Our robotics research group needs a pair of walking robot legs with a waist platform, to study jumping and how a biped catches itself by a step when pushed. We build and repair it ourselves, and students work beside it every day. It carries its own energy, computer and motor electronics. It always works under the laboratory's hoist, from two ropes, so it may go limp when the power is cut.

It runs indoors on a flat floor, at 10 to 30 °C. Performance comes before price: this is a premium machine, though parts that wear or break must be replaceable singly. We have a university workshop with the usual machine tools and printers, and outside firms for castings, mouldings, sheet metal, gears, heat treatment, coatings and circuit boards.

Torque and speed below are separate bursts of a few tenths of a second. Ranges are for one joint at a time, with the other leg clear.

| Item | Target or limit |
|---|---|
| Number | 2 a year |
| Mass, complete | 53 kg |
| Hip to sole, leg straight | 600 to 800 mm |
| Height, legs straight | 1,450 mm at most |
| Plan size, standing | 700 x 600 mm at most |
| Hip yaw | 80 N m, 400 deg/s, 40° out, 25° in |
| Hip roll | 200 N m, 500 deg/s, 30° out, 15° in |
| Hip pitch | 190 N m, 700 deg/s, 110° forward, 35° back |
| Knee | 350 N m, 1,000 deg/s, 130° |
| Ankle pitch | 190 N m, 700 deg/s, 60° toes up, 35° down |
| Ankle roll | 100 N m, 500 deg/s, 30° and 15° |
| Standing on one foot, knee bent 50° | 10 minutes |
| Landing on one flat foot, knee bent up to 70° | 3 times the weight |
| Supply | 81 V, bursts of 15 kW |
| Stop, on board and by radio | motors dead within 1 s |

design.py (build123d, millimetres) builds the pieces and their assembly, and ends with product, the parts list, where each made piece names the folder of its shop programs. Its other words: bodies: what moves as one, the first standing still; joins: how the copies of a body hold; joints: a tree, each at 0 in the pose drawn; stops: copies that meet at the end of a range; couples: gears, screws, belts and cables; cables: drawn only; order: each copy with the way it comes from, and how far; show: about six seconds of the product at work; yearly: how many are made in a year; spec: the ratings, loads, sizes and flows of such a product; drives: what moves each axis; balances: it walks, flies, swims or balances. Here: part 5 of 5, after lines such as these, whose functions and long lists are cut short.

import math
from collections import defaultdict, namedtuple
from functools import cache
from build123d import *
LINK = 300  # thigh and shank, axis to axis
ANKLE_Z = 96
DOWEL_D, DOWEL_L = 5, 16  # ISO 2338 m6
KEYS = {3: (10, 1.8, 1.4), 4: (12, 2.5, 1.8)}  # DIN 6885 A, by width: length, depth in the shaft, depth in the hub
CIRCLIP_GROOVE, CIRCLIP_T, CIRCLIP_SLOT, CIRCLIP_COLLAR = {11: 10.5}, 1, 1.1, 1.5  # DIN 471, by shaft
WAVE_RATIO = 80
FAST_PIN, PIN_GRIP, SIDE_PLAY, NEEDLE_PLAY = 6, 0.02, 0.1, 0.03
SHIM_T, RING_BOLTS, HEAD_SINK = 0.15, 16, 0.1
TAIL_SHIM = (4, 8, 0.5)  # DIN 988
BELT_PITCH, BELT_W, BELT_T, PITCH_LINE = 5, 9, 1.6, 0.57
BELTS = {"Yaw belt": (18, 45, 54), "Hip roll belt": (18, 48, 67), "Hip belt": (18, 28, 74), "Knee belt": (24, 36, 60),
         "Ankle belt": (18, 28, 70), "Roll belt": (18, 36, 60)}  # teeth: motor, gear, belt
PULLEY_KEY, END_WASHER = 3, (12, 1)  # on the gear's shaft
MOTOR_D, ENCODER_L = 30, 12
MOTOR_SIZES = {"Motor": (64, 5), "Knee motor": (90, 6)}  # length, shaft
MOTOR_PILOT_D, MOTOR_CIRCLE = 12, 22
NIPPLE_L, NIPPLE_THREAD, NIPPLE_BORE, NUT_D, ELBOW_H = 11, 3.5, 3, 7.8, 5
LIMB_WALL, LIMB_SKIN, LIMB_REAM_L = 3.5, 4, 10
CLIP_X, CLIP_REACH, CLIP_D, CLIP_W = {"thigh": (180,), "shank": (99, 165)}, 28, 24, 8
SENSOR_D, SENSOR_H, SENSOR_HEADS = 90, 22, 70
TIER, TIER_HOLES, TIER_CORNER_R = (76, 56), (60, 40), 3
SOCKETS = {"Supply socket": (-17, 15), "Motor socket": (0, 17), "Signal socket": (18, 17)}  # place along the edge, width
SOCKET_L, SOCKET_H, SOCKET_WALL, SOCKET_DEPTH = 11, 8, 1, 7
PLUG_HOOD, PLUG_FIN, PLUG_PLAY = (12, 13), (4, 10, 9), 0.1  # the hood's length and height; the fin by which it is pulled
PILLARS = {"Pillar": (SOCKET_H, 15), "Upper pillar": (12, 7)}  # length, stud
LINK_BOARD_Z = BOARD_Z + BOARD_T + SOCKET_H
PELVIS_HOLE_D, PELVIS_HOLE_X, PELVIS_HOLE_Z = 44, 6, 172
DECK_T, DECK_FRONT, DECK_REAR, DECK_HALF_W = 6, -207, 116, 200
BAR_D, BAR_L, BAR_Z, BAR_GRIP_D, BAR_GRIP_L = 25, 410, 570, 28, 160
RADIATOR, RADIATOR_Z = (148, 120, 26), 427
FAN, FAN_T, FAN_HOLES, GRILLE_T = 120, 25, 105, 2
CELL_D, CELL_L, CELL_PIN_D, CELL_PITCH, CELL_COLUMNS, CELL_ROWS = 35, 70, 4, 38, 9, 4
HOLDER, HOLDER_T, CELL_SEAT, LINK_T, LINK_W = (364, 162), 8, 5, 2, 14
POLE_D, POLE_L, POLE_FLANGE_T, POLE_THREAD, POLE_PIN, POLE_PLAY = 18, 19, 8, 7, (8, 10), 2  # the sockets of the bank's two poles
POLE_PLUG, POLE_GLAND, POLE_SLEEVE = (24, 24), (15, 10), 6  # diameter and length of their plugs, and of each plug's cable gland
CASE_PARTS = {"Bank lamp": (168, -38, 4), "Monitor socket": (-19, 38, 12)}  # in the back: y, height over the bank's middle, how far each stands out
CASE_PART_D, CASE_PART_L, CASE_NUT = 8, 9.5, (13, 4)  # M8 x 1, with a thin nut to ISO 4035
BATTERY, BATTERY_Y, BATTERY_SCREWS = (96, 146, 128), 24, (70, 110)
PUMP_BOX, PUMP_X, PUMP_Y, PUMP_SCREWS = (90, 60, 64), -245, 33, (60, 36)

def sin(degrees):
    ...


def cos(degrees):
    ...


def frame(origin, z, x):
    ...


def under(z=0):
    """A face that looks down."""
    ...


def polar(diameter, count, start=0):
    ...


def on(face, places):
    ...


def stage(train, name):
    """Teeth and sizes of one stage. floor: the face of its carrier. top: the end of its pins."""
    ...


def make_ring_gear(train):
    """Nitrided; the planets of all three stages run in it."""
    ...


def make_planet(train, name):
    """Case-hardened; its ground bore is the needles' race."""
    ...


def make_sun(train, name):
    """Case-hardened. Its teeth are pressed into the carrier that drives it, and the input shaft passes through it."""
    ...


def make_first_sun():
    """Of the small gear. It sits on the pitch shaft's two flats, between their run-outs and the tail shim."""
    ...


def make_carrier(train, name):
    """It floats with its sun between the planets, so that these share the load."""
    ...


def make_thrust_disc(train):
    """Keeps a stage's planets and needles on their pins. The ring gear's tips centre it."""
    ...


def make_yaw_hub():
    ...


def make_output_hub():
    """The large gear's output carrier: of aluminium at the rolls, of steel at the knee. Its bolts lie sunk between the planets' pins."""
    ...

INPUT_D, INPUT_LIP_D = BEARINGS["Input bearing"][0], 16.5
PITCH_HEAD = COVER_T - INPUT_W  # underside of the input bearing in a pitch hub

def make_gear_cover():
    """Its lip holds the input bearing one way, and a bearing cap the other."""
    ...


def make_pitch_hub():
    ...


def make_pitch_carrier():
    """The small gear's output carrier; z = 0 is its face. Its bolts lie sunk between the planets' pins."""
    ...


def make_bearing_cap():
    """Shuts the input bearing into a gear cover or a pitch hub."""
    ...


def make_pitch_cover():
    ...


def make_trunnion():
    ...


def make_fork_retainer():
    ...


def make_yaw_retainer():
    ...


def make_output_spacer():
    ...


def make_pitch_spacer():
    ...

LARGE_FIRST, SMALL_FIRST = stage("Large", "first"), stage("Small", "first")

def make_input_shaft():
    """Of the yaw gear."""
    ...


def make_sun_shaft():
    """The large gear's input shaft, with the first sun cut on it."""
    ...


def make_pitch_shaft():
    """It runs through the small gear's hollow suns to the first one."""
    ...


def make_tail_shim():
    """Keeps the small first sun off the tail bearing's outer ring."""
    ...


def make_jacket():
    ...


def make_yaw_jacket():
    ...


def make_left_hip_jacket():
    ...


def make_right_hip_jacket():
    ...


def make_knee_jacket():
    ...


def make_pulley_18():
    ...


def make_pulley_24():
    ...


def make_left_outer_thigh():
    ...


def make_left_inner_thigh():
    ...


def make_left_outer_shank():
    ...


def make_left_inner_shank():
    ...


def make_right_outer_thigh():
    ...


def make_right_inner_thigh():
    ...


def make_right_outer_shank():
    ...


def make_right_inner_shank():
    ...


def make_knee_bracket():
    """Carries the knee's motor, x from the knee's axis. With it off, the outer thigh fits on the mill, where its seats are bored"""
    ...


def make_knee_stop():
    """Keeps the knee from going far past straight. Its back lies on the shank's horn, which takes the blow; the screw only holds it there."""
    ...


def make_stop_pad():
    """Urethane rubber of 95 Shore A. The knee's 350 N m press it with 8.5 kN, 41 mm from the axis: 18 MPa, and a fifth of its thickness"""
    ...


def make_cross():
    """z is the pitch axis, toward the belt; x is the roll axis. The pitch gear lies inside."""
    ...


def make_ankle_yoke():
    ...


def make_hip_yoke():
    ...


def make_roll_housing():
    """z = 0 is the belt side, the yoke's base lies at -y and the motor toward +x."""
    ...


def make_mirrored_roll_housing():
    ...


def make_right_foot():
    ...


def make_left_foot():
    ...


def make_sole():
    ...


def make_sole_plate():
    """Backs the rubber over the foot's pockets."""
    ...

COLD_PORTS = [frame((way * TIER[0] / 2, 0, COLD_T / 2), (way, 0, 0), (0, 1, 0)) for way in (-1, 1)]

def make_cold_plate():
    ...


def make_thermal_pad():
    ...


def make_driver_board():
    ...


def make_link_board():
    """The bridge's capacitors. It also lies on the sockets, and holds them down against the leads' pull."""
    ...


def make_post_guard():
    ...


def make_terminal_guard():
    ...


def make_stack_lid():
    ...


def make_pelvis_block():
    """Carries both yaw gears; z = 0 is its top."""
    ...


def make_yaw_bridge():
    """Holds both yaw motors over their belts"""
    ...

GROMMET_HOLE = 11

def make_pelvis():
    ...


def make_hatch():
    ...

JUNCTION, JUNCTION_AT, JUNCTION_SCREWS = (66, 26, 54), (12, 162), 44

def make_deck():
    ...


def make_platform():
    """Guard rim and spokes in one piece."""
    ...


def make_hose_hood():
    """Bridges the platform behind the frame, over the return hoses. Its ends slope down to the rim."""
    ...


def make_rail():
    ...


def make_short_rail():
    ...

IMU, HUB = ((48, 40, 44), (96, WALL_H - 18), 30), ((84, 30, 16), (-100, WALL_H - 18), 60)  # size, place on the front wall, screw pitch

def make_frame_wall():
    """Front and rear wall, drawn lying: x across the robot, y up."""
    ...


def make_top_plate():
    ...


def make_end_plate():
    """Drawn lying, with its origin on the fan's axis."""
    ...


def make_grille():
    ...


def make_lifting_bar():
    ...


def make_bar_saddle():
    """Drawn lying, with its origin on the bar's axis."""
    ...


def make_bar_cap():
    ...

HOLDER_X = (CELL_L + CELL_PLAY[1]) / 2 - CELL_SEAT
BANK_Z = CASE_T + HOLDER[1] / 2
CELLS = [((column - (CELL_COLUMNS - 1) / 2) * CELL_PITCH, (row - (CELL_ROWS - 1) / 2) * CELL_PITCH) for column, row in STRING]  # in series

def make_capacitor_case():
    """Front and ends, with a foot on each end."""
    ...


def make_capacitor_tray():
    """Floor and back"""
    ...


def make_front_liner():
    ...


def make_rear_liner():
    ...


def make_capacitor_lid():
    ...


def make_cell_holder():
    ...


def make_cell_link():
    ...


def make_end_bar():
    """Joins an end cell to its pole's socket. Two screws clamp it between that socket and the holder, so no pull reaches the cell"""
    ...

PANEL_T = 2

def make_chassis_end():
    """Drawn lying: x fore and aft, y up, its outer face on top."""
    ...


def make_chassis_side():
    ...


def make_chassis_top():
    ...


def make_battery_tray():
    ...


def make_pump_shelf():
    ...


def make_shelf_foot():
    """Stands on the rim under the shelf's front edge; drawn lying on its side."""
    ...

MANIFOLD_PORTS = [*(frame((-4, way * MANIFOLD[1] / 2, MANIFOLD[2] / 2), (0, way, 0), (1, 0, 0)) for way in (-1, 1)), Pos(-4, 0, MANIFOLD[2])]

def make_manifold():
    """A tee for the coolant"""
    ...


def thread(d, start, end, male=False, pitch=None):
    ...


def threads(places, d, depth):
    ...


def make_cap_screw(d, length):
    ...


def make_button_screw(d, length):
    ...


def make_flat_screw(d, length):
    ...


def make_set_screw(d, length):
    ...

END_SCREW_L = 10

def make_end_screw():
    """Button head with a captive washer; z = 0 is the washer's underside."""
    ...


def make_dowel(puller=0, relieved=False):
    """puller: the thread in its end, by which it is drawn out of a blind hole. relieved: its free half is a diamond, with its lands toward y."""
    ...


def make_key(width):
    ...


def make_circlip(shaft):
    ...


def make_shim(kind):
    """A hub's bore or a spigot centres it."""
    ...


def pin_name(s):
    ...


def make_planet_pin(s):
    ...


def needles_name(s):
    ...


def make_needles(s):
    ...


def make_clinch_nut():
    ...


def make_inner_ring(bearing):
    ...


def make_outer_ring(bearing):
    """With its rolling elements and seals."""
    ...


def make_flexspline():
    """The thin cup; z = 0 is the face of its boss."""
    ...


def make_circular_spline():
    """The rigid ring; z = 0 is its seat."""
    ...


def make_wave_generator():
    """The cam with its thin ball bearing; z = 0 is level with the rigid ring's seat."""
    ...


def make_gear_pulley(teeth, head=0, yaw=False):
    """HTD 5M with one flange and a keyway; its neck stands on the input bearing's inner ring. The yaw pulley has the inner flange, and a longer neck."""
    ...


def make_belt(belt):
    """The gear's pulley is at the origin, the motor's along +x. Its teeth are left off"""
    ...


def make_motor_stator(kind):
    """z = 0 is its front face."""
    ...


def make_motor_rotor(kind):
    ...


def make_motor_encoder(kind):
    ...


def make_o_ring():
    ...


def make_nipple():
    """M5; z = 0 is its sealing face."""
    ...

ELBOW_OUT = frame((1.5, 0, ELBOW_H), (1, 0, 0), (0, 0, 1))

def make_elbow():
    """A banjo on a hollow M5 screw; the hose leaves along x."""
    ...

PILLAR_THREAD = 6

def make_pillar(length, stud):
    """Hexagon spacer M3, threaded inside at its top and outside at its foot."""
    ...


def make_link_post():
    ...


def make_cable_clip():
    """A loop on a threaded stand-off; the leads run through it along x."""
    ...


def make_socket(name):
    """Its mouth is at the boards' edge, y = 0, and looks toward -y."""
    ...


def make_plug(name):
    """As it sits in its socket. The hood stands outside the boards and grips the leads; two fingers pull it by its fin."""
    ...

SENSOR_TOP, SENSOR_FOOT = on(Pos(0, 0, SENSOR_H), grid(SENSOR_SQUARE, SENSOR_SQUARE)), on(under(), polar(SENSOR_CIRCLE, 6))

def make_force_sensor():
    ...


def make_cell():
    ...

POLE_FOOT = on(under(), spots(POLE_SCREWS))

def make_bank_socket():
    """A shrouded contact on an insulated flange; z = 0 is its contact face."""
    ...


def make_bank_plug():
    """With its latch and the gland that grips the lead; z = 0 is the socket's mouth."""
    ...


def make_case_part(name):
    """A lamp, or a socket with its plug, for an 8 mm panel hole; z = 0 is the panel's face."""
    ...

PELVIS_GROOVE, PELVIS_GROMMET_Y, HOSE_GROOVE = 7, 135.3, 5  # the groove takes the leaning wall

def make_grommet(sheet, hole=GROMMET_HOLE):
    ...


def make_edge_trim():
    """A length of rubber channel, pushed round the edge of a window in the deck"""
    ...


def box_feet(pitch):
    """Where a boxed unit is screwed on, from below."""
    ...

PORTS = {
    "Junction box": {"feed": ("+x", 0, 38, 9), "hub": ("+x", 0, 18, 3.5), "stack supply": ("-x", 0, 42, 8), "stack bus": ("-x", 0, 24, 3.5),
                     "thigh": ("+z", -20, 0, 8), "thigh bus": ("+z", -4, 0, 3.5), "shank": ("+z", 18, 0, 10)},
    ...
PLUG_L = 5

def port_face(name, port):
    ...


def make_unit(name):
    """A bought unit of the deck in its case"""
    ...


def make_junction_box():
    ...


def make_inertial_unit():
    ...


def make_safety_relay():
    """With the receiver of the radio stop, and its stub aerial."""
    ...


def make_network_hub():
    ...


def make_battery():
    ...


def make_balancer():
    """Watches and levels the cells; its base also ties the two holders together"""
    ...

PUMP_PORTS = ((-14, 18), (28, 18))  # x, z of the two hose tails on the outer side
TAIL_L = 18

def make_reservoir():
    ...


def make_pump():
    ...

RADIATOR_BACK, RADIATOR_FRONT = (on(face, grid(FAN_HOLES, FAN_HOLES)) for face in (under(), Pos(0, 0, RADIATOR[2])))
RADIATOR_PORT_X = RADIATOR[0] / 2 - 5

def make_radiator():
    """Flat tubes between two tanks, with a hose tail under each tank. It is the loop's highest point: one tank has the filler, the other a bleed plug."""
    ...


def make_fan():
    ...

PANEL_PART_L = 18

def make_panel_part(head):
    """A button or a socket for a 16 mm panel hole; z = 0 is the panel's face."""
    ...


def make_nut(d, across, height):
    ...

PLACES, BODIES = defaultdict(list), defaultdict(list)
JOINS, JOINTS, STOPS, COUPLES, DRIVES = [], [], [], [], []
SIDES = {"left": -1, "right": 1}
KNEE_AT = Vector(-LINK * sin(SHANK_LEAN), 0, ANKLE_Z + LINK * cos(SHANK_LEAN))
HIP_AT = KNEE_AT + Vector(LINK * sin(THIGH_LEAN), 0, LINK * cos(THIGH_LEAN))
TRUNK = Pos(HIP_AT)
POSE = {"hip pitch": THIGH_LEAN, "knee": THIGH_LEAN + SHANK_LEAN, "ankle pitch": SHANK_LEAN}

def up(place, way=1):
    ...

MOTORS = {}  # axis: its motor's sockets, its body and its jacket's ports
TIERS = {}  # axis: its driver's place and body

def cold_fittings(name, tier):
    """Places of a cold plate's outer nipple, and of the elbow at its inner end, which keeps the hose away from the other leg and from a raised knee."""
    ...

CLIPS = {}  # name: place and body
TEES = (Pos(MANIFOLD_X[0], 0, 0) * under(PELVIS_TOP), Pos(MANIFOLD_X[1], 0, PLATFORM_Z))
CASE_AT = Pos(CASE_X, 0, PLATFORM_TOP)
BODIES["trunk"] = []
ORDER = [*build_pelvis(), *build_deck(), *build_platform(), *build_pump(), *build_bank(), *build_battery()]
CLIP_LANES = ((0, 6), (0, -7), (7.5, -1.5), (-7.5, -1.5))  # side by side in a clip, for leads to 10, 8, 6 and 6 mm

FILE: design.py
def terminals():
    """Where leads and hoses end: a place that looks the way the lead leaves, and its body."""
    found, slip = {}, Pos(0, 0, NIPPLE_L - 3)

    def mark(name, place, body="trunk"):
        found[name] = (place, body)

    for name, ports in PORTS.items():
        for place, leg in zip(PLACES[name], [f"{leg} " for leg in SIDES] if name == "Junction box" else [""]):
            for port in ports:
                mark(f"{leg}{name.lower()} {port}", place * port_face(name, port) * Pos(0, 0, PLUG_L))
    for name, (tier, body) in TIERS.items():
        for socket, pins in (("Supply socket", {"supply in": -5, "supply out": 4}), ("Motor socket", {"phases": 0}), ("Signal socket", {"feedback": -5, "bus in": 0, "bus out": 5})):
            for pin, shift in pins.items():
                mark(f"{name} {pin}", tier * frame((SOCKETS[socket][0] + shift, -TIER[1] / 2 - PLUG_HOOD[0], LINK_BOARD_Z - SOCKET_H / 2), (0, -1, 0), (1, 0, 0)), body)
        outer, inner = cold_fittings(name, tier)
        mark(f"{name} plate outer", outer * slip, body)
        mark(f"{name} plate inner", inner * ELBOW_OUT * slip, body)
    for name, (sockets, body, ports) in MOTORS.items():
        for lead, socket in zip(("motor", "encoder"), sockets[::SIDES[name.split()[0]]]):
            mark(f"{name} {lead}", socket, body)
        for end, port in zip(("front", "back"), ports):
            mark(f"{name} jacket {end}", port * slip, body)
    for (leg, side), sensor in zip(SIDES.items(), PLACES["Force sensor"]):
        mark(f"{leg} force sensor", sensor * frame((0, SENSOR_D / 2 - 5, SENSOR_H - 2), (0, 1, 0), (1, 0, 0)), f"{leg} foot")
        for name, tee in zip(("supply tee", "return tee"), TEES):
            mark(f"{leg} {name}", TRUNK * max(on(tee, MANIFOLD_PORTS), key=lambda place: side * place.position.Y) * slip)
            mark(name, TRUNK * tee * MANIFOLD_PORTS[2] * slip)
    for name, (clip, body) in CLIPS.items():
        side, down = SIDES[name.split()[0]], 1 if "shank" in name else -1
        for lane, (across, out) in enumerate(CLIP_LANES, 1):
            for word, way in (("down", down), ("up", -down)):
                mark(f"{name} {lane} {word}", clip * frame((0, side * across, CLIP_REACH + out), (way, 0, 0), (0, 0, 1)), body)
    for (leg, _), place in zip(SIDES.items(), PLACES["Hose grommet"]):
        mark(f"{leg} hose grommet", place * under(-HOSE_GROOVE / 2))
    for name, side, ends in (("Reservoir", -1, ("out", "in")), ("Pump", 1, ("in", "out"))):
        for end, (x, z) in zip(ends, PUMP_PORTS):
            mark(f"{name.lower()} {end}", PLACES[name][0] * frame((x, side * (PUMP_BOX[1] / 2 + TAIL_L - 3), z), (0, side, 0), (1, 0, 0)))
    for leg, radiator, fan in zip(SIDES, PLACES["Radiator"], PLACES["Fan"]):
        for end, way in (("out", SIDES[leg]), ("in", -SIDES[leg])):
            mark(f"{leg} radiator {end}", radiator * frame((way * RADIATOR_PORT_X, -RADIATOR[1] / 2, RADIATOR[2] / 2), (0, -1, 0), (1, 0, 0)) * slip)
        mark(f"{leg} fan", fan * frame((-SIDES[leg] * FAN / 3, -FAN / 2, FAN_T / 2), (0, -1, 0), (1, 0, 0)))
    for pole, plug in zip(("minus", "plus"), PLACES["Bank plug"]):
        mark(f"bank {pole}", plug * Pos(0, 0, POLE_PLUG[1] + POLE_GLAND[1]))
    for name in CASE_PARTS:
        mark(f"{name.lower()} tail", PLACES[name][0] * frame((0, CASE_PART_D / 2, 2 - CASE_PART_L), (0, 1, 0), (1, 0, 0)))
    for unit, way in (("charger", -1), ("relay", 1)):
        mark(f"monitor socket {unit}", PLACES["Monitor socket"][0] * Pos(0, 2 * way, CASE_PARTS["Monitor socket"][2]))
    for row, way in (("front", -1), ("rear", 1)):
        mark(f"{row} links", TRUNK * CASE_AT * Pos(way * (HOLDER_X + HOLDER_T + LINK_T + 0.5), way * 3 * CELL_PITCH, BANK_Z + CELLS[0][1]))
    mark("charge socket", PLACES["Charge socket"][0] * under(-PANEL_PART_L))
    mark("stop button lead", PLACES["Stop button"][0] * under(-PANEL_PART_L))
    mark("stop grommet", PLACES["Panel grommet"][0])
    mark("battery grommet", PLACES["Panel grommet"][1])
    return found


TERMINALS = terminals()
RIDES_ON = ((-520, "foot"), (KNEE_AT.Z - HIP_AT.Z, "shank"), (-25, "thigh"), (75, "hip yoke"))  # a way point under this height moves with that link


def cable(d, finish, start, *way, leg=""):
    """way: named terminals, clips and grommets, and points between them as (x, out to this leg's side, z) from between the hips.

    The tiers of both legs are alike, not mirrored, so near their plugs a point may lie out by a pair of sizes: left and right.
    """
    stops, prefix = [], f"{leg} " if leg else ""
    for item in (start, *way):
        if isinstance(item, str):
            place, body = TERMINALS.get(prefix + item) or TERMINALS[item.format(leg=leg)]
            stops.append([body, place.position, Vector(up(place))])
        else:
            link = next((prefix + link for height, link in RIDES_ON if leg and item[2] < height), "trunk")
            x, out, z = item
            stops.append([link, HIP_AT + Vector(x, SIDES.get(leg, 1) * (out[leg == "right"] if isinstance(out, tuple) else out), z), None])
    stops[-1][2] *= -1
    for before, here, after in zip(stops, stops[1:], stops[2:]):
        coming, going = here[1] - before[1], after[1] - here[1]
        here[2] = here[2] or (coming / coming.length ** 2 + going / going.length ** 2).normalized()
    return {"d": d, "finish": finish, "through": [[body, [round(v, 2) for v in at], [round(v, 3) for v in heading]] for body, at, heading in stops]}


def rope(y):
    """A turn round the lifting bar, and up to the hoist."""
    r, centre = BAR_D / 2 + 2, HIP_AT + Vector(0, y, BAR_Z)
    turn = [[centre + Vector(r * sin(a), a / 90, r * cos(a)), (cos(a), 0, -sin(a))] for a in (0, 90, 180, 270)]
    return {"d": 4, "finish": "#eeeadc rubber", "through": [["trunk", tuple(at), way] for at, way in (*turn, (centre + Vector(-4, 4, ROPE_L), (0, 0, 1)))]}


ROPE_Y, ROPE_L = 110, 110
WHITE, BRAID, LEAD, DARK, HOSE, GREEN = "#e8e6dc plastic", "#b9ad82 plastic", "#d6cfa8 plastic", "black rubber", "#8f9484 rubber", "#4fc878 plastic"
LEG_RUNS = [
    # motor leads, and the leads of encoder and thermistor
    (6, LEAD, "hip yaw phases", (-71, 75, 228), (-73, 109, 214), (-56, 150, 194), (-3, 136, 174), (19, 114, 202), (19, 68, 257), "hip yaw motor"),
    (3.5, DARK, "hip yaw feedback", (-76, (87, 54), 238), (-46, 147, 189), (-5, 136, 180), (-3, 70, 246), "hip yaw encoder"),
    (6, HOSE, "hip roll phases", (-78, 66, 221), (-69, 136, 167), "hip clip 3 down", (-99, 191, 42), (-74, 173, -7), "hip roll motor"),
    (3.5, DARK, "hip roll feedback", (-65, 127, 189), (-48, 152, 166), "hip clip 4 down", (-45, 165, 55), (-20, 150, 20), "hip roll encoder"),
    (9, WHITE, "hip pitch phases", (-65, 89, 183), (-64, 103, 180), (-58, 153, 166), "hip clip 1 down", (-41, 204, 47), (-30, 219, -29), (-98, 169, -85),
     "hip pitch motor"),
    (3.5, DARK, "hip pitch feedback", (-65, 111, 156), (-62, 118, 153), "hip clip 2 down", (-70, 173, 12), (-41, 198, -42), "hip pitch encoder"),
    (6, LEAD, "knee phases", (-144, 75, -178), (-146, 58, -181), (-144, 51, -180), (-145, 25, -196), (-164, 25, -214), "knee motor"),
    (3.5, DARK, "knee feedback", (-151, 55, -177), (-142, 33, -181), (-140, 20, -225), "knee encoder"),
    (6, LEAD, "ankle pitch phases", (-123, 71, -404), (-119, 53, -406), (-121, 43, -404), (-124, 18, -420), (-122, 23, -443), "ankle pitch motor"),
    (3.5, DARK, "ankle pitch feedback", (-123, (78, 59), -411), (-118, 37, -431), (-116, 31, -446), "ankle pitch encoder"),
    (6, DARK, "ankle roll phases", (-165, 110, -455), (-170, 154, -419), (-127, 132, -384), "shank clip 2 down", (-89, 160, -492), (-71, 162, -586),
     "ankle roll motor"),
    (3.5, DARK, "ankle roll feedback", (-153, (117, 73), -437), (-154, 136, -434), (-124, 156, -402), "shank clip 4 down", (-76, 198, -505), (-53, 163, -593),
     "ankle roll encoder"),
    # 81 V to the drivers
    (9, DARK, "bus block {leg}", (72, 40, 363), (70, 131, 342), (93, 171, 266), "junction box feed"),
    (8, LEAD, "junction box stack supply", (-59, 149, 228), (-70, (77, 115), 244), (-72, (53, 100), 251), "hip yaw supply in"),
    (5, LEAD, "hip yaw supply out", (-89, (40, 68), 251), (-85, (39, 69), 244), (-89, (35, 72), 229), "hip roll supply in"),
    (5, LEAD, "hip roll supply out", (-91, (40, 65), 222), (-83, (38, 66), 214), (-83, (34, 70), 201), (-90, (32, 73), 194), "hip pitch supply in"),
    (8, HOSE, "junction box thigh", (-14, 222, 37), (-8, 179, -41), "thigh clip 2 down", (-114, (150, 175), -171), (-142, (121, 158), -181),
     (-148, (93, 136), -187), (-142, (70, 114), -180), "knee supply in"),
    (10, BRAID, "junction box shank", (34, 204, 135), (3, 234, 35), (-10, 205, -48), "thigh clip 1 down", (-132, 204, -188), (-129, 185, -299),
     "shank upper clip 1 down", (-103, (165, 184), -410), (-124, (173, 197), -461), (-158, (104, 135), -480), (-149, (69, 102), -442), "ankle roll supply in"),
    (5, LEAD, "ankle roll supply out", (-139, (66, 94), -418), (-132, (64, 96), -415), (-127, (61, 99), -407), "ankle pitch supply in"),
    # field bus, with the drivers' enable line
    (3.5, LEAD, "junction box stack bus", (-72, 127, 244), (-78, (89, 49), 252), "hip yaw bus in"),
    (3.5, LEAD, "hip yaw bus out", (-88, (75, 31), 241), "hip roll bus in"),
    (3.5, LEAD, "hip roll bus out", (-88, (74, 33), 208), "hip pitch bus in"),
    (3.5, LEAD, "junction box thigh bus", (6, 218, 99), (-16, 201, -45), "thigh clip 4 down", (-140, 146, -155), (-152, (130, 102), -173), "knee bus in"),
    (3.5, LEAD, "knee bus out", (-142, (149, 69), -182), (-139, 152, -183), (-105, 160, -235), (-96, 168, -315), "shank upper clip 4 down", (-112, 125, -418),
     (-127, (99, 63), -411), "ankle pitch bus in"),
    (3.5, LEAD, "ankle pitch bus out", (-134, (99, 60), -413), "ankle roll bus in"),
    (3, DARK, "ankle roll bus out", (-147, (113, 63), -421), (-133, 133, -416), (-127, 140, -411), "shank clip 1 down", (-86, 183, -510), (-30, 174, -601),
     "force sensor"),
    # coolant: each leg's cold plates and jackets in series
    (6, HOSE, "supply tee", (-200, 61, 259), (-197, 87, 263), (-185, 116, 266), (-160, 121, 265), "hip yaw plate outer"),
    (6, HOSE, "hip yaw plate inner", (-108, 13, 264), (-73, 26, 253), (-71, 24, 218), (-93, 16, 210), "hip roll plate inner"),
    (6, HOSE, "hip roll plate outer", (-128, 156, 241), (-121, 174, 206), (-134, 145, 183), "hip pitch plate outer"),
    (6, DARK, "hip pitch plate inner", "hose grommet", "hip yaw jacket back"),
    (6, DARK, "hip yaw jacket front", (-44, 35, 173), (-45, 68, 182), (-8, 97, 176), (12, 136, 159), (33, 197, 84), (41, 219, 38), (45, 199, 5),
     "hip roll jacket back"),
    (6, DARK, "hip roll jacket front", (40, 175, -18), (-57, 162, -18), (-157, 99, -81), "hip pitch jacket back"),
    (6, HOSE, "hip pitch jacket front", (-141, 44, -120), "knee plate inner"),
    (6, HOSE, "knee plate outer", (-137, 172, -169), (-223, 147, -271), (-229, 124, -262), "knee jacket front"),
    (6, HOSE, "knee jacket back", (-236, 101, -332), (-231, 41, -354), (-223, 33, -348), "ankle pitch plate inner"),
    (6, HOSE, "ankle pitch plate outer", (-128, 177, -354), (-145, 200, -378), (-175, 177, -388), "ankle roll plate outer"),
    (6, HOSE, "ankle roll plate inner", (-178, 39, -440), (-178, 56, -460), "ankle pitch jacket back"),
    (6, HOSE, "ankle pitch jacket front", (-165, 122, -481), (-111, 179, -503), (-32, 189, -528), "ankle roll jacket back"),
    (6, HOSE, "ankle roll jacket front", (30, 210, -494), (-47, 176, -473), "shank clip 3 up", "shank upper clip 3 up", (-132, 208, -293), (-91, 193, -208),
     "thigh clip 3 up", (10, 184, -36), (25, 216, 35), (87, 164, 248), (96, 152, 282), (99, 93, 307), "return tee"),
]
TRUNK_RUNS = [
    # bank, fuse, contactor, precharge unit and bus block
    (7, DARK, "bank plus", (-33, 116, 341), (-22, 123, 324), "main fuse in"),
    (7, DARK, "main fuse out", (-21, 88, 350), (-24, 65, 357), "contactor in"),
    (7, DARK, "contactor out", (-17, 2, 375), (16, -14, 374), (28, -13, 356), "bus block plus"),
    (7, DARK, "bank minus", "bus block minus"),
    (6, DARK, "contactor bank side", (-34, -38, 318), "precharge unit bank side"),
    (6, DARK, "contactor bus side", (-18, -38, 318), "precharge unit bus side"),
    (3, DARK, "balancer front", (-184, -108, 458), "front links"),
    (3, DARK, "balancer rear", (-101, 104, 463), "rear links"),
    (3, DARK, "balancer lamp", (-99, 110, 471), (-95, 167, 412), "bank lamp tail"),
    (3, DARK, "balancer monitor", (-100, -71, 466), (-94, -46, 449), "monitor socket tail"),
    (3, DARK, "monitor socket charger", (-30, -42, 373), (-17, -58, 319), "charger monitor"),
    (3, DARK, "monitor socket relay", (25, -53, 433), (67, -66, 461), "safety relay monitor"),
    # battery and charger
    (4, DARK, "charge socket", "battery charge"),
    (6, LEAD, "battery out", "battery grommet", (138, -162, 348), (100, -180, 344), (56, -176, 321), "charger battery"),
    (4, LEAD, "charger plus", (-26, -175, 323), (-35, -144, 342), (-46, -4, 366), (-44, 88, 359), "main fuse tap"),
    (4, LEAD, "charger minus", (-16, -169, 317), (31, -103, 323), "bus block charge"),
    (4, LEAD, "charger converter", (-1, -173, 324), (-31, -116, 340), (-43, -1, 342), (-49, 117, 326), (-57, 161, 314), (-74, 171, 299), (-97, 150, 290),
     "converter in"),
    # 12 V, stop circuit and data
    (4, DARK, "converter computer", (-78, 156, 292), (-65, 169, 312), "computer supply"),
    (3.5, DARK, "converter stop", (-82, 175, 294), (-59, 179, 309), (48, 173, 331), (86, 119, 358), (86, -104, 443), "safety relay supply"),
    (3.5, DARK, "stop button lead", (182, -71, 408), "stop grommet", (152, -149, 389), (100, -126, 440), "safety relay button"),
    (3.5, DARK, "safety relay coil", (65, -90, 445), (22, -47, 402), (-8, 14, 369), "contactor coil"),
    (3.5, DARK, "safety relay precharge", (65, -79, 424), (17, -73, 377), "precharge unit relay"),
    (3.5, LEAD, "safety relay enable", (77, -175, 510), (0, -185, 505), (-73, -175, 510), "network hub enable"),
    (3.5, DARK, "computer pump", (-72, 196, 258), (-200, 186, 256), (-229, 144, 287), "pump lead"),
    (3, LEAD, "computer left fan", (25, -78, 352), "left fan"),
    (3, LEAD, "computer right fan", (39, 178, 323), "right fan"),
    (3.5, LEAD, "computer hub", (7, -114, 390), "network hub computer"),
    (3.5, LEAD, "network hub left", (-25, -143, 365), (19, -162, 321), (28, -198, 260), (68, -207, 260), "left junction box hub"),
    (3.5, LEAD, "network hub right", (-38, -60, 403), (-40, -1, 391), (28, 197, 264), (72, 204, 257), "right junction box hub"),
    (5, GREEN, "inertial unit bus", (-150, 68, 524), "network hub inertial"),
    # coolant: reservoir, pump, the two legs side by side, both radiators
    (6, DARK, "reservoir out", (-262, -111, 300), (-264, 0, 260), (-261, 111, 300), "pump in"),
    (6, DARK, "pump out", (-215, 117, 295), (-246, 58, 256), (-240, 7, 219), "supply tee"),
    (6, HOSE, "return tee", (79, 66, 331), (69, 150, 320), "right radiator in"),
    (6, HOSE, "right radiator out", (-51, 162, 333), (-30, 148, 327), (-10, 100, 334), (9, -52, 325), (51, -152, 327), "left radiator in"),
    (6, HOSE, "left radiator out", (-53, -175, 322), (-43, -186, 259), (-221, -143, 279), "reservoir in"),
]

# Electrics
# Rails
#   81 V battery: 5 Ah pack, 15 A through its own fuse and on/off circuit, to the charger and on to the converter; the charging socket feeds the pack.
#   81 V bank: 36 cells of 480 F in series (13.3 F, 2.25 V each), matched to 5%. Each pole ends in a touch-proof socket in the case's back. It gives
#     250 A in a jump, through the 100 A main fuse and the contactor to the bus block, from there to each leg's junction box, and through
#     40 A fuses to the pelvis stack, the knee driver and the shank stack. Neither pole is tied to the frame.
#     The charger fills it at 10 A, and empties it when the pack is off, through a 16 A tap ahead of the main fuse: so it does that with this fuse blown too.
#     The lamp on the case is fed by the cells themselves, and burns while they hold over 10 V, whatever has blown or is unplugged.
#     At 2.45 V on any cell, at 60 C, or with its plug out, the balancer opens two contacts: one stops the charger, one trips the safety relay.
#     The precharge unit lies across the contactor. Its resistor fills the twelve links (6.7 mF) in 0.7 s before the contactor closes,
#     and its diode takes braking current back to the bank while the contactor is open.
#   12 V: converter, 8 A, to the safety relay and to the computer, which feeds pump, both fans and bus hub.
#   12 V, 5 V and 3.3 V on each driver board, from its 81 V, for gate drivers, force sensor, encoder and controller.
# Motors (14.5 A for good, the knee's 22.5 A; 125 A for 0.2 s): each has the driver board and link board of its axis' name, "phases" to "motor".
#   Hip drivers hang under the deck, the knee's sits on the thigh, the ankle's on the shank. There are no brakes: the robot works under its hoist.
#   No 81 V metal lies open in a tier: guards shut in both posts and their screws, the plugs are hooded and the boards are varnished.
# Encoders and thermistors: "feedback" of the same board to "encoder". The encoders are absolute and count turns without power, so that
#   each joint's angle is known at switch-on; they are zeroed once, with the legs straight in a jig, and again after a change of belt.
# Field bus: CAN with an enable line, from the hub to each junction box and on from driver to driver. The plug at the hip pitch driver links in
#   that board's terminator; the leg's branch ends in the force sensor, which has its 12 V from the ankle roll driver. Inertial unit: on the hub.
# Stop button and radio stop: both open the safety relay's two channels. It tells the computer, which brakes the axes; 0.5 s later it drops
#   the 12 V enable line and the contactor. It resets only once the bus has fallen, which shows that the contact opened.
#   On each board an AND gate lets the gate drivers run only while that line and the board's own controller are both high.
# Coolant: pump, supply tee, the two legs side by side, return tee, right and left radiator, reservoir. Each leg's six cold plates and six jackets take 0.8 l/min
#   at 1.9 bar, and warm it by 13 K at rated torque on all axes. Each radiator gives off 350 W at 30 K over the room, which covers walking and standing
#   on one foot; rated torque on many axes at once lasts minutes, until the thermistors turn it down. The loop is filled and bled at the radiators' tops.
CABLES = [*(cable(d, GREEN if (leg, way[0]) == ("right", "knee plate outer") else finish, *way, leg=leg) for leg in SIDES for d, finish, *way in LEG_RUNS),
          *(cable(*run) for run in TRUNK_RUNS), rope(-ROPE_Y), rope(ROPE_Y)]

# ======================================================================== parts list
A7075, A6061, A5052 = "aluminium 7075-T6", "aluminium 6061-T6", "aluminium 5052-H32"
BLACK, BRIGHT, GREY, PALE = "#17181a anodised aluminium", "aluminium", "#9a9c94 paint", "#e4e0c8 paint"
MADE = [
    (A7075, BLACK, "Left outer thigh, Left inner thigh, Left outer shank, Left inner shank, Right outer thigh, Right inner thigh, Right outer shank, Right inner shank, "
                   "Cross, Hip yoke, Ankle yoke, Roll housing, Mirrored roll housing, Pelvis block, Gear cover, Pitch hub, Pitch cover, Trunnion, Knee stop, Knee bracket"),
    (A7075, BRIGHT, "Output hub, Yaw hub, Pulley 18, Pulley 24"),
    (A6061, BLACK, "Left foot, Right foot, Sole plate, Fork retainer, Yaw retainer, Bearing cap, Hatch, Yaw bridge, Deck, Platform, Rail, Short rail, "
                   "Frame wall, Top plate, End plate, Grille, Pump shelf, Shelf foot, Battery tray"),
    (A6061, BRIGHT, "Output spacer, Pitch spacer, Jacket, Yaw jacket, Left hip jacket, Right hip jacket, Knee jacket, Cold plate, "
                    "Manifold, Lifting bar, Bar saddle, Bar cap"),
    (A6061, PALE, "Chassis end"),
    (A5052, PALE, "Chassis side, Chassis top"),
    (A5052, "#f2f2ec paint", "Stack lid"),
    (A5052, BLACK, "Hose hood"),
    (A5052, GREY, "Capacitor case, Capacitor tray, Capacitor lid"),
    ("aluminium A356", "#17181a paint", "Pelvis"),
    ("stainless steel 303", "stainless steel", "Input shaft, Pitch shaft"),
    ("alloy steel 42CrMo4", "steel", "Large ring gear, Small ring gear, Sun shaft, Knee hub, Pitch carrier, "
                                     "Large middle carrier, Large first carrier, Small middle carrier, Small first carrier"),
    ("case-hardening steel 16MnCr5", "steel", "Large output planet, Large fast planet, Large output sun, Large middle sun, "
                                              "Small output planet, Small fast planet, Small output sun, Small middle sun, Small first sun"),
    ("spring steel", "steel", "Large thrust disc, Small thrust disc"),
    ("rubber", "black rubber", "Sole"),
    ("rubber PU", "black rubber", "Stop pad"),
    ("PET", "white plastic", "Front liner, Rear liner"),
    ("silicone", "grey rubber", "Thermal pad"),
    ("FR4", "green plastic", "Driver board, Link board"),
    ("phenolic laminate", "#7a4a26 plastic", "Cell holder"),
    ("copper", "copper", "Cell link, End bar"),
    ("ABS V0", "#e4e0c8 plastic", "Post guard, Terminal guard"),
]
PIECES = {name: {"folder": name.lower().replace(" ", "_"), "material": material, "finish": finish} for material, finish, names in MADE for name in names.split(", ")}


def buy(piece, name, material, finish, grams=None, tapped_holes=None):
    PIECES[piece] = {"bought": name, "material": material, "finish": finish, **({"grams": grams} if grams else {}), **({"threads": tapped_holes} if tapped_holes else {})}


for piece in PLACES:
    kind, _, size = piece.partition(" screw ")
    if size:
        PIECES[piece] = {"bought": f"{dict(Cap='ISO4762', Button='ISO7380', Flat='ISO10642', Set='ISO4026')[kind]} {size}", "finish": "stainless steel" if kind == "Button" else "blackened steel"}
PIECES["Dowel"] = {"bought": f"ISO2338 {DOWEL_D}x{DOWEL_L}"}
buy("Pull dowel", f"hardened dowel pin with M3 inner thread ISO 8735 {DOWEL_D}x{DOWEL_L}", "steel", "steel")
buy("Diamond dowel", f"hardened and ground dowel pin ISO 8734 {DOWEL_D}x{DOWEL_L} m6, one half relieved to a diamond", "steel", "steel")
PIECES["Thin nut"] = {"bought": f"ISO4035 M{CASE_PART_D}x1"}
buy("End screw", f"button head screw M4 x {END_SCREW_L} with captive {END_WASHER[0]} mm washer", "steel", "stainless steel", None,
    [thread(4, (0, 0, 0), (0, 0, END_WASHER[1] - END_SCREW_L), True)])
for width, (length, _, _) in KEYS.items():
    buy(f"Key {width}", f"parallel key DIN 6885 A {width}x{width}x{length}", "steel C45", "steel")
for shaft in CIRCLIP_GROOVE:
    buy(f"Circlip {shaft}", f"circlip DIN 471 {shaft}x{CIRCLIP_T}", "spring steel", "blackened steel")
    PIECES[f"Circlip {shaft}"]["flexible"] = True
PIECES["Clinch nut"] = {"bought": "CLINCH M4"}
PIECES["O-ring"] = {"bought": "ORING 30x1.5", "material": "rubber EPDM"}
for kind, name, grams in (("Output bearing", "crossed roller bearing 50x66x8, sealed", 80), ("Yaw bearing", "crossed roller bearing 50x80x13, sealed", 290),
                          ("Pitch bearing", "full-complement ball bearing 6808-2RS 40x52x7", 38), ("Fork bearing", "full-complement ball bearing 6806-2RS 30x42x7", 29)):
    buy(f"{kind} inner ring", name, "steel", "steel", round(0.35 * grams))
    buy(f"{kind} outer ring", name, "steel", "steel", round(0.65 * grams))
for kind, name in (("Input bearing", "BEARING 6800"), ("Tail bearing", "BEARING 686"), ("Pitch tail bearing", "BEARING 624")):
    PIECES[f"{kind} inner ring"], PIECES[f"{kind} outer ring"] = {"bought": name}, {"bought": name}
for piece, grams in (("Flexspline 25", 70), ("Circular spline 25", 230), ("Wave generator 25", 120)):
    buy(piece, f"strain wave gear set, cup type, high torque, size 25, {WAVE_RATIO}:1", "steel", "steel", grams)
for piece, face in (("Friction shim 25", "the boss of a size 25 cup"), ("Large friction shim", "five M6 bolts"), ("Small friction shim", "five M5 bolts")):
    buy(piece, f"diamond-coated friction shim {SHIM_T} mm, for {face}", "steel", "nickel")
buy("Tail shim", "shim ring DIN 988 {}x{}x{}".format(*TAIL_SHIM), "steel", "steel")
for s in (stage("Large", "output"), stage("Small", "output"), LARGE_FIRST):
    buy(pin_name(s), f"hardened and ground dowel pin DIN 6325 {s.pin}x{s.pin_l}, 60 HRC", "bearing steel 100Cr6", "steel")
    buy(needles_name(s), f"full-complement needle bearing: {int(math.pi / math.asin(s.needle / (s.pin + s.needle)))} hardened needle rollers DIN 5402 "
                         f"{s.needle:g}x{s.width - 2 * SIDE_PLAY:g}, set in grease", "bearing steel 100Cr6", "steel")

for piece, teeth, flange_side in (("Pulley 28", 28, "outer"), ("Pulley 36", 36, "outer"), ("Pulley 48", 48, "outer"), ("Yaw pulley", BELTS["Yaw belt"][1], "inner")):
    buy(piece, f"timing pulley HTD 5M, {teeth} teeth, {flange_side} flange, bore {INPUT_D} with keyway", "aluminium", BRIGHT)
for belt, (_, _, teeth) in BELTS.items():
    buy(belt, f"timing belt HTD {teeth * BELT_PITCH}-5M-{BELT_W}", "rubber", "black rubber")
for kind, watts, stator, rotor in (("Motor", 200, 215, 85), ("Knee motor", 320, 315, 125)):
    name = f"brushless motor {MOTOR_D} x {MOTOR_SIZES[kind][0]} mm, 4 poles, 48 V {watts} W, 25000 rpm at most, shaft with flat, with thermistor and battery-free multi-turn absolute encoder (SSI)"
    buy(f"{kind} stator", name, "steel", "stainless steel", stator, threads(polar(MOTOR_CIRCLE, 3), 3, 6))
    buy(f"{kind} rotor", name, "steel", "steel", rotor)
    buy(f"{kind} encoder", name, "PA6-GF30", "black plastic", 15)
for piece, kind, grams in (("Nipple", "hose nipple", 3), ("Elbow", "banjo elbow", 6)):
    buy(piece, f"{kind} M5 for 6 x 4 tube, bore {NIPPLE_BORE}, with sealing ring and union nut", "stainless steel 316", "stainless steel", grams,
        [thread(5, (0, 0, 0), (0, 0, -NIPPLE_THREAD), True)])
for piece, (length, stud) in PILLARS.items():
    buy(piece, f"hexagon spacer M3 x {length}, male-female", "brass", "nickel", None, [thread(3, (0, 0, 0), (0, 0, -stud), True), *threads([Pos(0, 0, length)], 3, PILLAR_THREAD)])
buy("Link post", f"surface-mount power post M3 x {SOCKET_H}, 70 A", "brass", "nickel", None, threads([Pos(0, 0, SOCKET_H)], 3, PILLAR_THREAD))
buy("Cable clip", f"hinged cable clip {CLIP_D} mm, plastic-dipped, on an M4 stand-off", "steel", "black plastic", None, [thread(4, (0, 0, 0), (0, 0, -LIMB_SKIN), True)])
for kind, name, finish, grams in (("Supply", "power connector, 2 poles, 60 A (180 A burst)", "#d9cf9a plastic", (4, 6)),
                                  ("Motor", "power connector, 3 poles, 60 A (180 A burst)", "#d9cf9a plastic", (5, 7)), ("Signal", "signal connector, 14 poles", "white plastic", (1, 3))):
    for half, weight in zip(("socket", "plug"), grams):
        buy(f"{kind} {half}", f"keyed, latching {name}: board socket and hooded plug", "PA6", finish, weight)
POLE_PAIR = "touch-proof, keyed and latching battery connector, 1 pole, 150 A (400 A burst): flanged socket, and plug with cable gland"
buy("Bank socket", POLE_PAIR, "PA6", "black plastic", 25, threads(POLE_FOOT, 5, POLE_THREAD))
buy("Bank plug", POLE_PAIR, "PA6", "black plastic", 30)
CASE_PART_THREAD = [thread(CASE_PART_D, (0, 0, 0), (0, 0, -CASE_PART_L), True, 1)]
buy("Bank lamp", "panel LED lamp 8 mm, 10 to 100 V 0.3 W", "PC", "red plastic", 3, CASE_PART_THREAD)
buy("Monitor socket", "panel socket M8, 4 poles, 2 A, with its screwed plug", "PA6", "black plastic", 6, CASE_PART_THREAD)
buy("Force sensor", "six-axis force sensor 90 mm, 4 kN 200 N m, 12 V 1 W, CAN with terminator", "aluminium", BRIGHT, 400, [*threads(SENSOR_TOP, 6, 10), *threads(SENSOR_FOOT, 5, 11)])
buy("Cell", "double-layer capacitor 480 F 2.5 V, 35 x 70, solder pins", "aluminium", "#1f3f8f plastic", 100)
buy("Balancer", "cell balancer and voltage monitor for 36 capacitors, with thermistor, two isolated fault contacts and a fused lamp output", "ABS", "#23252a plastic", 110)
for piece, hole, sheet in (("Panel grommet", GROMMET_HOLE, PANEL_T), ("Pelvis grommet", PELVIS_HOLE_D, PELVIS_GROOVE), ("Hose grommet", GROMMET_HOLE, HOSE_GROOVE)):
    buy(piece, f"rubber grommet {hole - 3} x {hole}, groove {sheet} mm", "rubber", "black rubber")
buy("Edge trim", f"rubber edge trim for {DECK_T} mm plate", "rubber", "black rubber")
for piece, name, finish, grams in (("Computer", "fanless control computer 12 V 25 W", BRIGHT, 550), ("Contactor", "sealed DC contactor 150 A, coil 12 V", "black plastic", 200),
                                   ("Main fuse", "slow fuse 100 A 125 V DC in a touch-proof pull-out holder, with a tap fused at 16 A on its input", "black plastic", 100),
                                   ("Bus block", "two-pole distribution block 160 A", "grey plastic", 180),
                                   ("Charger", "current-limiting capacitor charger 81 V 10 A, with inhibit input, discharge resistor and charge lamp", "#17181a paint", 260),
                                   ("Precharge unit", "precharge unit 100 V: 12 V relay, 22 ohm 50 W resistor, and a return diode for 300 A bursts", "#17181a paint", 90),
                                   ("Converter", "isolated DC converter 81 V to 12 V 100 W", "#17181a paint", 190)):
    buy(piece, name, "aluminium", finish, grams)
buy("Safety relay", "two-channel safety relay 12 V 2 W with off-delay, monitor input and radio stop receiver", "ABS", "#23252a plastic", 90, threads(box_feet((HUB[2], 0)), 4, 9))
buy("Junction box", "junction box with three 40 A branch fuses, power and bus connectors", "aluminium", "#b8b8a4 paint", 110, threads(box_feet((JUNCTION_SCREWS, 0)), 4, 9))
buy("Inertial unit", "inertial measurement unit 12 V 1 W", "aluminium", "#17181a paint", 120, threads(box_feet((IMU[2], 0)), 4, 9))
buy("Network hub", "isolated field bus hub 12 V 2 W", "ABS", "#e4e0c8 plastic", 50, threads(box_feet((HUB[2], 0)), 4, 9))
buy("Battery", "lithium-ion battery 81 V 5 Ah with protection circuit, fuse, thermistor and on/off button", "ABS", "#23252a plastic", 3000, threads(box_feet(BATTERY_SCREWS), 4, 9))
buy("Pump", "magnet-driven gear pump for coolant 12 V 24 W, 1.6 l/min at 2.5 bar, with relief valve and union nuts", "PPS-GF40", "#3a3a34 plastic", 380, threads(box_feet(PUMP_SCREWS), 4, 9))
buy("Reservoir", "sealed coolant reservoir 0.25 l with air cushion and union nuts, filled", "acetal (POM)", "#f0eedc plastic", 380, threads(box_feet(PUMP_SCREWS), 4, 9))
buy("Radiator", "radiator for a 120 mm fan, with filler, bleed plug and union nuts", "aluminium", "#17181a paint", 330, threads([*RADIATOR_BACK, *RADIATOR_FRONT], 4, 9))
buy("Fan", "fan 120 x 25, 12 V 6 W", "PBT-GF30", "black plastic", 150)
PANEL_THREAD = [thread(16, (0, 0, 0), (0, 0, -10), True, 1)]
buy("Stop button", "stop button 16 mm, latching, two poles, 2 A", "PA6", "black plastic", 20, PANEL_THREAD)
buy("Charge socket", "charging socket 16 mm with cap, 10 A", "brass", "nickel", 20, PANEL_THREAD)
buy("Panel nut", "panel nut M16 x 1", "brass", "nickel", None, [thread(16, (0, 0, 0), (0, 0, 3), False, 1)])


def stance(leg, forward=0, lift=0, out=0, turn=0):
    """Joint values that put one foot level, so far ahead of and above its place, with the leg leaning out and the toes turned out."""
    ahead, down = HIP_AT.X + forward, HIP_AT.Z - ANKLE_Z - lift
    swing, bend = math.degrees(math.atan2(ahead, down)), math.degrees(math.acos(math.hypot(ahead, down) / 2 / LINK))
    angles = {"hip yaw": turn, "hip roll": out, "hip pitch": bend + swing, "knee": 2 * bend, "ankle pitch": bend - swing, "ankle roll": -out}
    return {f"{leg} {name}": round(angle - POSE.get(name, 0), 1) for name, angle in angles.items()}


# The coolant's way through the knee's jacket and through its driver's cold plate, at the pump's relief pressure.
FLOWS = [{"of": "water", "bar": 2.5, **{end: tuple((port * Pos(0, 0, -1)).position) for end, port in zip(("in", "out"), ports)}}
         for ports in (MOTORS["left knee"][2], on(TIERS["left knee"][0], COLD_PORTS))]

SHOW = [{"move": {**stance("left", *left), **stance("right", *right)}, "seconds": seconds} for left, right, seconds in (
    ((40, 130), (), 0.6), ((150, 10), (-110, 10), 0.6), ((), (40, 130), 0.6), ((-110, 10), (150, 10), 0.6), ((), (), 0.5),
    ((20, 60, 18, 25), (), 0.6), ((), (20, 60, 18, 25), 0.8), ((), (), 0.5), ((0, 290), (0, 290), 0.7), ((), (), 0.6))]

if __name__ == "__main__":
    def copies(piece, solid):
        return [place * solid for place in PLACES[piece]]

    assembly = Compound(children=[
        *copies("Pelvis block", make_pelvis_block()),  # Pelvis block
        *copies("Yaw bridge", make_yaw_bridge()),  # Yaw bridge
        *copies("Yaw hub", make_yaw_hub()),  # Yaw hub
        *copies("Gear cover", make_gear_cover()),  # Gear cover
        *copies("Input shaft", make_input_shaft()),  # Input shaft
        *copies("Yaw jacket", make_yaw_jacket()),  # Yaw jacket
        *copies("Yaw retainer", make_yaw_retainer()),  # Yaw retainer
        *copies("Left outer shank", make_left_outer_shank()),  # Left outer shank
        *copies("Left inner shank", make_left_inner_shank()),  # Left inner shank
        *copies("Cross", make_cross()),  # Cross
        *copies("Pitch hub", make_pitch_hub()),  # Pitch hub
        *copies("Pitch cover", make_pitch_cover()),  # Pitch cover
        *copies("Pitch shaft", make_pitch_shaft()),  # Pitch shaft
        *copies("Bearing cap", make_bearing_cap()),  # Bearing cap
        *copies("Pitch spacer", make_pitch_spacer()),  # Pitch spacer
        *copies("Trunnion", make_trunnion()),  # Trunnion
        *copies("Fork retainer", make_fork_retainer()),  # Fork retainer
        *copies("Left inner thigh", make_left_inner_thigh()),  # Left inner thigh
        *copies("Left outer thigh", make_left_outer_thigh()),  # Left outer thigh
        *copies("Output hub", make_output_hub()),  # Output hub
        *copies("Output spacer", make_output_spacer()),  # Output spacer
        *copies("Left foot", make_left_foot()),  # Left foot
        *copies("Sole", make_sole()),  # Sole
        *copies("Roll housing", make_roll_housing()),  # Roll housing
        *copies("Hip yoke", make_hip_yoke()),  # Hip yoke
        *copies("Jacket", make_jacket()),  # Jacket
        *copies("Mirrored roll housing", make_mirrored_roll_housing()),  # Mirrored roll housing
        *copies("Ankle yoke", make_ankle_yoke()),  # Ankle yoke
        *copies("Cold plate", make_cold_plate()),  # Cold plate
        *copies("Driver board", make_driver_board()),  # Driver board
        *copies("Thermal pad", make_thermal_pad()),  # Thermal pad
        *copies("Stack lid", make_stack_lid()),  # Stack lid
        *copies("Left hip jacket", make_left_hip_jacket()),  # Left hip jacket
        *copies("Right outer shank", make_right_outer_shank()),  # Right outer shank
        *copies("Right inner shank", make_right_inner_shank()),  # Right inner shank
        *copies("Right inner thigh", make_right_inner_thigh()),  # Right inner thigh
        *copies("Right outer thigh", make_right_outer_thigh()),  # Right outer thigh
        *copies("Right foot", make_right_foot()),  # Right foot
        *copies("Right hip jacket", make_right_hip_jacket()),  # Right hip jacket
        *copies("Pelvis", make_pelvis()),  # Pelvis
        *copies("Hatch", make_hatch()),  # Hatch
        *copies("Deck", make_deck()),  # Deck
        *copies("Manifold", make_manifold()),  # Manifold
        *copies("Platform", make_platform()),  # Platform
        *copies("Frame wall", make_frame_wall()),  # Frame wall
        *copies("Rail", make_rail()),  # Rail
        *copies("Short rail", make_short_rail()),  # Short rail
        *copies("Hose hood", make_hose_hood()),  # Hose hood
        *copies("End plate", make_end_plate()),  # End plate
        *copies("Grille", make_grille()),  # Grille
        *copies("Bar saddle", make_bar_saddle()),  # Bar saddle
        *copies("Bar cap", make_bar_cap()),  # Bar cap
        *copies("Lifting bar", make_lifting_bar()),  # Lifting bar
        *copies("Top plate", make_top_plate()),  # Top plate
        *copies("Pump shelf", make_pump_shelf()),  # Pump shelf
        *copies("Cell holder", make_cell_holder()),  # Cell holder
        *copies("Cell link", make_cell_link()),  # Cell link
        *copies("Capacitor tray", make_capacitor_tray()),  # Capacitor tray
        *copies("Capacitor lid", make_capacitor_lid()),  # Capacitor lid
        *copies("Capacitor case", make_capacitor_case()),  # Capacitor case
        *copies("Chassis end", make_chassis_end()),  # Chassis end
        *copies("Battery tray", make_battery_tray()),  # Battery tray
        *copies("Chassis side", make_chassis_side()),  # Chassis side
        *copies("Chassis top", make_chassis_top()),  # Chassis top
        *copies("Knee jacket", make_knee_jacket()),  # Knee jacket
        *copies("Pulley 18", make_pulley_18()),  # Pulley 18
        *copies("Pulley 24", make_pulley_24()),  # Pulley 24
        *copies("Knee stop", make_knee_stop()),  # Knee stop
        *copies("Knee bracket", make_knee_bracket()),  # Knee bracket
        *copies("Stop pad", make_stop_pad()),  # Stop pad
        *copies("Sole plate", make_sole_plate()),  # Sole plate
        *copies("Link board", make_link_board()),  # Link board
        *copies("Front liner", make_front_liner()),  # Front liner
        *copies("Rear liner", make_rear_liner()),  # Rear liner
        *copies("Shelf foot", make_shelf_foot()),  # Shelf foot
        *copies("End bar", make_end_bar()),  # End bar
        *copies("Post guard", make_post_guard()),  # Post guard
        *copies("Terminal guard", make_terminal_guard()),  # Terminal guard
        *copies("Knee hub", make_output_hub()),  # Knee hub
        *copies("Sun shaft", make_sun_shaft()),  # Sun shaft
        *copies("Pitch carrier", make_pitch_carrier()),  # Pitch carrier
        *copies("Large ring gear", make_ring_gear("Large")),  # Large ring gear
        *copies("Large output planet", make_planet("Large", "output")),  # Large output planet
        *copies("Large fast planet", make_planet("Large", "first")),  # Large fast planet
        *copies("Large output sun", make_sun("Large", "output")),  # Large output sun
        *copies("Large middle sun", make_sun("Large", "middle")),  # Large middle sun
        *copies("Large middle carrier", make_carrier("Large", "middle")),  # Large middle carrier
        *copies("Large first carrier", make_carrier("Large", "first")),  # Large first carrier
        *copies("Large thrust disc", make_thrust_disc("Large")),  # Large thrust disc
        *copies("Small ring gear", make_ring_gear("Small")),  # Small ring gear
        *copies("Small output planet", make_planet("Small", "output")),  # Small output planet
        *copies("Small fast planet", make_planet("Small", "first")),  # Small fast planet
        *copies("Small output sun", make_sun("Small", "output")),  # Small output sun
        *copies("Small middle sun", make_sun("Small", "middle")),  # Small middle sun
        *copies("Small middle carrier", make_carrier("Small", "middle")),  # Small middle carrier
        *copies("Small first carrier", make_carrier("Small", "first")),  # Small first carrier
        *copies("Small thrust disc", make_thrust_disc("Small")),  # Small thrust disc
        *copies("Small first sun", make_first_sun()),  # Small first sun
        *copies("Flexspline 25", make_flexspline()),  # Flexspline 25
        *copies("Circular spline 25", make_circular_spline()),  # Circular spline 25
        *copies("Wave generator 25", make_wave_generator()),  # Wave generator 25
        *copies("Tail bearing outer ring", make_outer_ring("Tail bearing")),  # Tail bearing outer ring
        *copies("Tail bearing inner ring", make_inner_ring("Tail bearing")),  # Tail bearing inner ring
        *copies("Yaw bearing outer ring", make_outer_ring("Yaw bearing")),  # Yaw bearing outer ring
        *copies("Yaw bearing inner ring", make_inner_ring("Yaw bearing")),  # Yaw bearing inner ring
        *copies("Input bearing outer ring", make_outer_ring("Input bearing")),  # Input bearing outer ring
        *copies("Input bearing inner ring", make_inner_ring("Input bearing")),  # Input bearing inner ring
        *copies("Motor stator", make_motor_stator("Motor")),  # Motor stator
        *copies("Knee motor stator", make_motor_stator("Knee motor")),  # Knee motor stator
        *copies("Motor encoder", make_motor_encoder("Motor")),  # Motor encoder
        *copies("Knee motor encoder", make_motor_encoder("Knee motor")),  # Knee motor encoder
        *copies("Motor rotor", make_motor_rotor("Motor")),  # Motor rotor
        *copies("Knee motor rotor", make_motor_rotor("Knee motor")),  # Knee motor rotor
        *copies("Yaw pulley", make_gear_pulley(BELTS["Yaw belt"][1], yaw=True)),  # Yaw pulley
        *copies("Pulley 36", make_gear_pulley(36)),  # Pulley 36
        *copies("Yaw belt", make_belt("Yaw belt")),  # Yaw belt
        *copies("O-ring", make_o_ring()),  # O-ring
        *copies("Nipple", make_nipple()),  # Nipple
        *copies("Elbow", make_elbow()),  # Elbow
        *copies("Planet pin 8x18", make_planet_pin(stage("Large", "output"))),  # Planet pin 8x18
        *copies("Planet pin 6x18", make_planet_pin(stage("Small", "output"))),  # Planet pin 6x18
        *copies("Planet pin 6x10", make_planet_pin(LARGE_FIRST)),  # Planet pin 6x10
        *copies("Needle bearing 8x11x10", make_needles(stage("Large", "output"))),  # Needle bearing 8x11x10
        *copies("Needle bearing 6x9x10", make_needles(stage("Small", "output"))),  # Needle bearing 6x9x10
        *copies("Needle bearing 6x8x6", make_needles(LARGE_FIRST)),  # Needle bearing 6x8x6
        *copies("Pitch tail bearing outer ring", make_outer_ring("Pitch tail bearing")),  # Pitch tail bearing outer ring
        *copies("Pitch tail bearing inner ring", make_inner_ring("Pitch tail bearing")),  # Pitch tail bearing inner ring
        *copies("Tail shim", make_tail_shim()),  # Tail shim
        *copies("Large friction shim", make_shim("Large")),  # Large friction shim
        *copies("Small friction shim", make_shim("Small")),  # Small friction shim
        *copies("Friction shim 25", make_shim("Yaw")),  # Friction shim 25
        *copies("Key 3", make_key(3)),  # Key 3
        *copies("Key 4", make_key(4)),  # Key 4
        *copies("Circlip 11", make_circlip(11)),  # Circlip 11
        *copies("Pitch bearing outer ring", make_outer_ring("Pitch bearing")),  # Pitch bearing outer ring
        *copies("Pitch bearing inner ring", make_inner_ring("Pitch bearing")),  # Pitch bearing inner ring
        *copies("Dowel", make_dowel()),  # Dowel
        *copies("Pull dowel", make_dowel(puller=3)),  # Pull dowel
        *copies("Diamond dowel", make_dowel(relieved=True)),  # Diamond dowel
        *copies("End screw", make_end_screw()),  # End screw
        *copies("Fork bearing outer ring", make_outer_ring("Fork bearing")),  # Fork bearing outer ring
        *copies("Fork bearing inner ring", make_inner_ring("Fork bearing")),  # Fork bearing inner ring
        *copies("Output bearing outer ring", make_outer_ring("Output bearing")),  # Output bearing outer ring
        *copies("Output bearing inner ring", make_inner_ring("Output bearing")),  # Output bearing inner ring
        *copies("Force sensor", make_force_sensor()),  # Force sensor
        *copies("Roll belt", make_belt("Roll belt")),  # Roll belt
        *copies("Pulley 28", make_gear_pulley(28, PITCH_HEAD)),  # Pulley 28
        *copies("Ankle belt", make_belt("Ankle belt")),  # Ankle belt
        *copies("Supply socket", make_socket("Supply socket")),  # Supply socket
        *copies("Motor socket", make_socket("Motor socket")),  # Motor socket
        *copies("Signal socket", make_socket("Signal socket")),  # Signal socket
        *copies("Supply plug", make_plug("Supply plug")),  # Supply plug
        *copies("Motor plug", make_plug("Motor plug")),  # Motor plug
        *copies("Signal plug", make_plug("Signal plug")),  # Signal plug
        *copies("Pillar", make_pillar(*PILLARS["Pillar"])),  # Pillar
        *copies("Upper pillar", make_pillar(*PILLARS["Upper pillar"])),  # Upper pillar
        *copies("Link post", make_link_post()),  # Link post
        *copies("Hip belt", make_belt("Hip belt")),  # Hip belt
        *copies("Pulley 48", make_gear_pulley(48)),  # Pulley 48
        *copies("Hip roll belt", make_belt("Hip roll belt")),  # Hip roll belt
        *copies("Knee belt", make_belt("Knee belt")),  # Knee belt
        *copies("Cable clip", make_cable_clip()),  # Cable clip
        *copies("Pelvis grommet", make_grommet(PELVIS_GROOVE, PELVIS_HOLE_D)),  # Pelvis grommet
        *copies("Hose grommet", make_grommet(HOSE_GROOVE)),  # Hose grommet
        *copies("Edge trim", make_edge_trim()),  # Edge trim
        *copies("Computer", make_unit("Computer")),  # Computer
        *copies("Contactor", make_unit("Contactor")),  # Contactor
        *copies("Precharge unit", make_unit("Precharge unit")),  # Precharge unit
        *copies("Safety relay", make_safety_relay()),  # Safety relay
        *copies("Main fuse", make_unit("Main fuse")),  # Main fuse
        *copies("Bus block", make_unit("Bus block")),  # Bus block
        *copies("Charger", make_unit("Charger")),  # Charger
        *copies("Converter", make_unit("Converter")),  # Converter
        *copies("Junction box", make_junction_box()),  # Junction box
        *copies("Inertial unit", make_inertial_unit()),  # Inertial unit
        *copies("Network hub", make_network_hub()),  # Network hub
        *copies("Radiator", make_radiator()),  # Radiator
        *copies("Fan", make_fan()),  # Fan
        *copies("Reservoir", make_reservoir()),  # Reservoir
        *copies("Pump", make_pump()),  # Pump
        *copies("Cell", make_cell()),  # Cell
        *copies("Clinch nut", make_clinch_nut()),  # Clinch nut
        *copies("Balancer", make_balancer()),  # Balancer
        *copies("Bank socket", make_bank_socket()),  # Bank socket
        *copies("Bank plug", make_bank_plug()),  # Bank plug
        *copies("Bank lamp", make_case_part("Bank lamp")),  # Bank lamp
        *copies("Monitor socket", make_case_part("Monitor socket")),  # Monitor socket
        *copies("Thin nut", make_nut(CASE_PART_D, *CASE_NUT)),  # Thin nut
        *copies("Stop button", make_panel_part(22)),  # Stop button
        *copies("Panel nut", make_nut(16, 19, 3)),  # Panel nut
        *copies("Charge socket", make_panel_part(18)),  # Charge socket
        *copies("Panel grommet", make_grommet(PANEL_T)),  # Panel grommet
        *copies("Battery", make_battery()),  # Battery
        *copies("Button screw M3x6", make_button_screw(3, 6)),  # Button screw M3x6
        *copies("Button screw M3x8", make_button_screw(3, 8)),  # Button screw M3x8
        *copies("Button screw M4x6", make_button_screw(4, 6)),  # Button screw M4x6
        *copies("Button screw M4x8", make_button_screw(4, 8)),  # Button screw M4x8
        *copies("Button screw M4x10", make_button_screw(4, 10)),  # Button screw M4x10
        *copies("Button screw M4x12", make_button_screw(4, 12)),  # Button screw M4x12
        *copies("Button screw M4x16", make_button_screw(4, 16)),  # Button screw M4x16
        *copies("Button screw M4x20", make_button_screw(4, 20)),  # Button screw M4x20
        *copies("Button screw M4x35", make_button_screw(4, 35)),  # Button screw M4x35
        *copies("Cap screw M3x12", make_cap_screw(3, 12)),  # Cap screw M3x12
        *copies("Cap screw M3x16", make_cap_screw(3, 16)),  # Cap screw M3x16
        *copies("Cap screw M4x12", make_cap_screw(4, 12)),  # Cap screw M4x12
        *copies("Cap screw M4x22", make_cap_screw(4, 22)),  # Cap screw M4x22
        *copies("Cap screw M4x30", make_cap_screw(4, 30)),  # Cap screw M4x30
        *copies("Cap screw M4x35", make_cap_screw(4, 35)),  # Cap screw M4x35
        *copies("Cap screw M5x12", make_cap_screw(5, 12)),  # Cap screw M5x12
        *copies("Cap screw M5x16", make_cap_screw(5, 16)),  # Cap screw M5x16
        *copies("Cap screw M5x45", make_cap_screw(5, 45)),  # Cap screw M5x45
        *copies("Cap screw M6x14", make_cap_screw(6, 14)),  # Cap screw M6x14
        *copies("Cap screw M6x16", make_cap_screw(6, 16)),  # Cap screw M6x16
        *copies("Cap screw M6x18", make_cap_screw(6, 18)),  # Cap screw M6x18
        *copies("Cap screw M6x20", make_cap_screw(6, 20)),  # Cap screw M6x20
        *copies("Cap screw M6x30", make_cap_screw(6, 30)),  # Cap screw M6x30
        *copies("Cap screw M6x45", make_cap_screw(6, 45)),  # Cap screw M6x45
        *copies("Flat screw M3x8", make_flat_screw(3, 8)),  # Flat screw M3x8
        *copies("Flat screw M4x12", make_flat_screw(4, 12)),  # Flat screw M4x12
        *copies("Flat screw M4x30", make_flat_screw(4, 30)),  # Flat screw M4x30
        *copies("Flat screw M5x12", make_flat_screw(5, 12)),  # Flat screw M5x12
        *copies("Flat screw M6x16", make_flat_screw(6, 16)),  # Flat screw M6x16
        *copies("Flat screw M6x20", make_flat_screw(6, 20)),  # Flat screw M6x20
        *copies("Set screw M3x6", make_set_screw(3, 6)),  # Set screw M3x6
    ])

product = {
    "name": "Liquid-cooled biped legs",
    "yearly": 2,
    "pieces": PIECES,
    "bodies": dict(BODIES),
    "joins": JOINS,
    "joints": JOINTS,
    "stops": STOPS,
    "couples": COUPLES,
    "drives": DRIVES,
    "balances": True,
    "cables": CABLES,
    "order": ORDER,
    "show": SHOW,
    "spec": {"grams": 53000, "volts": 81, "flows": FLOWS},
}
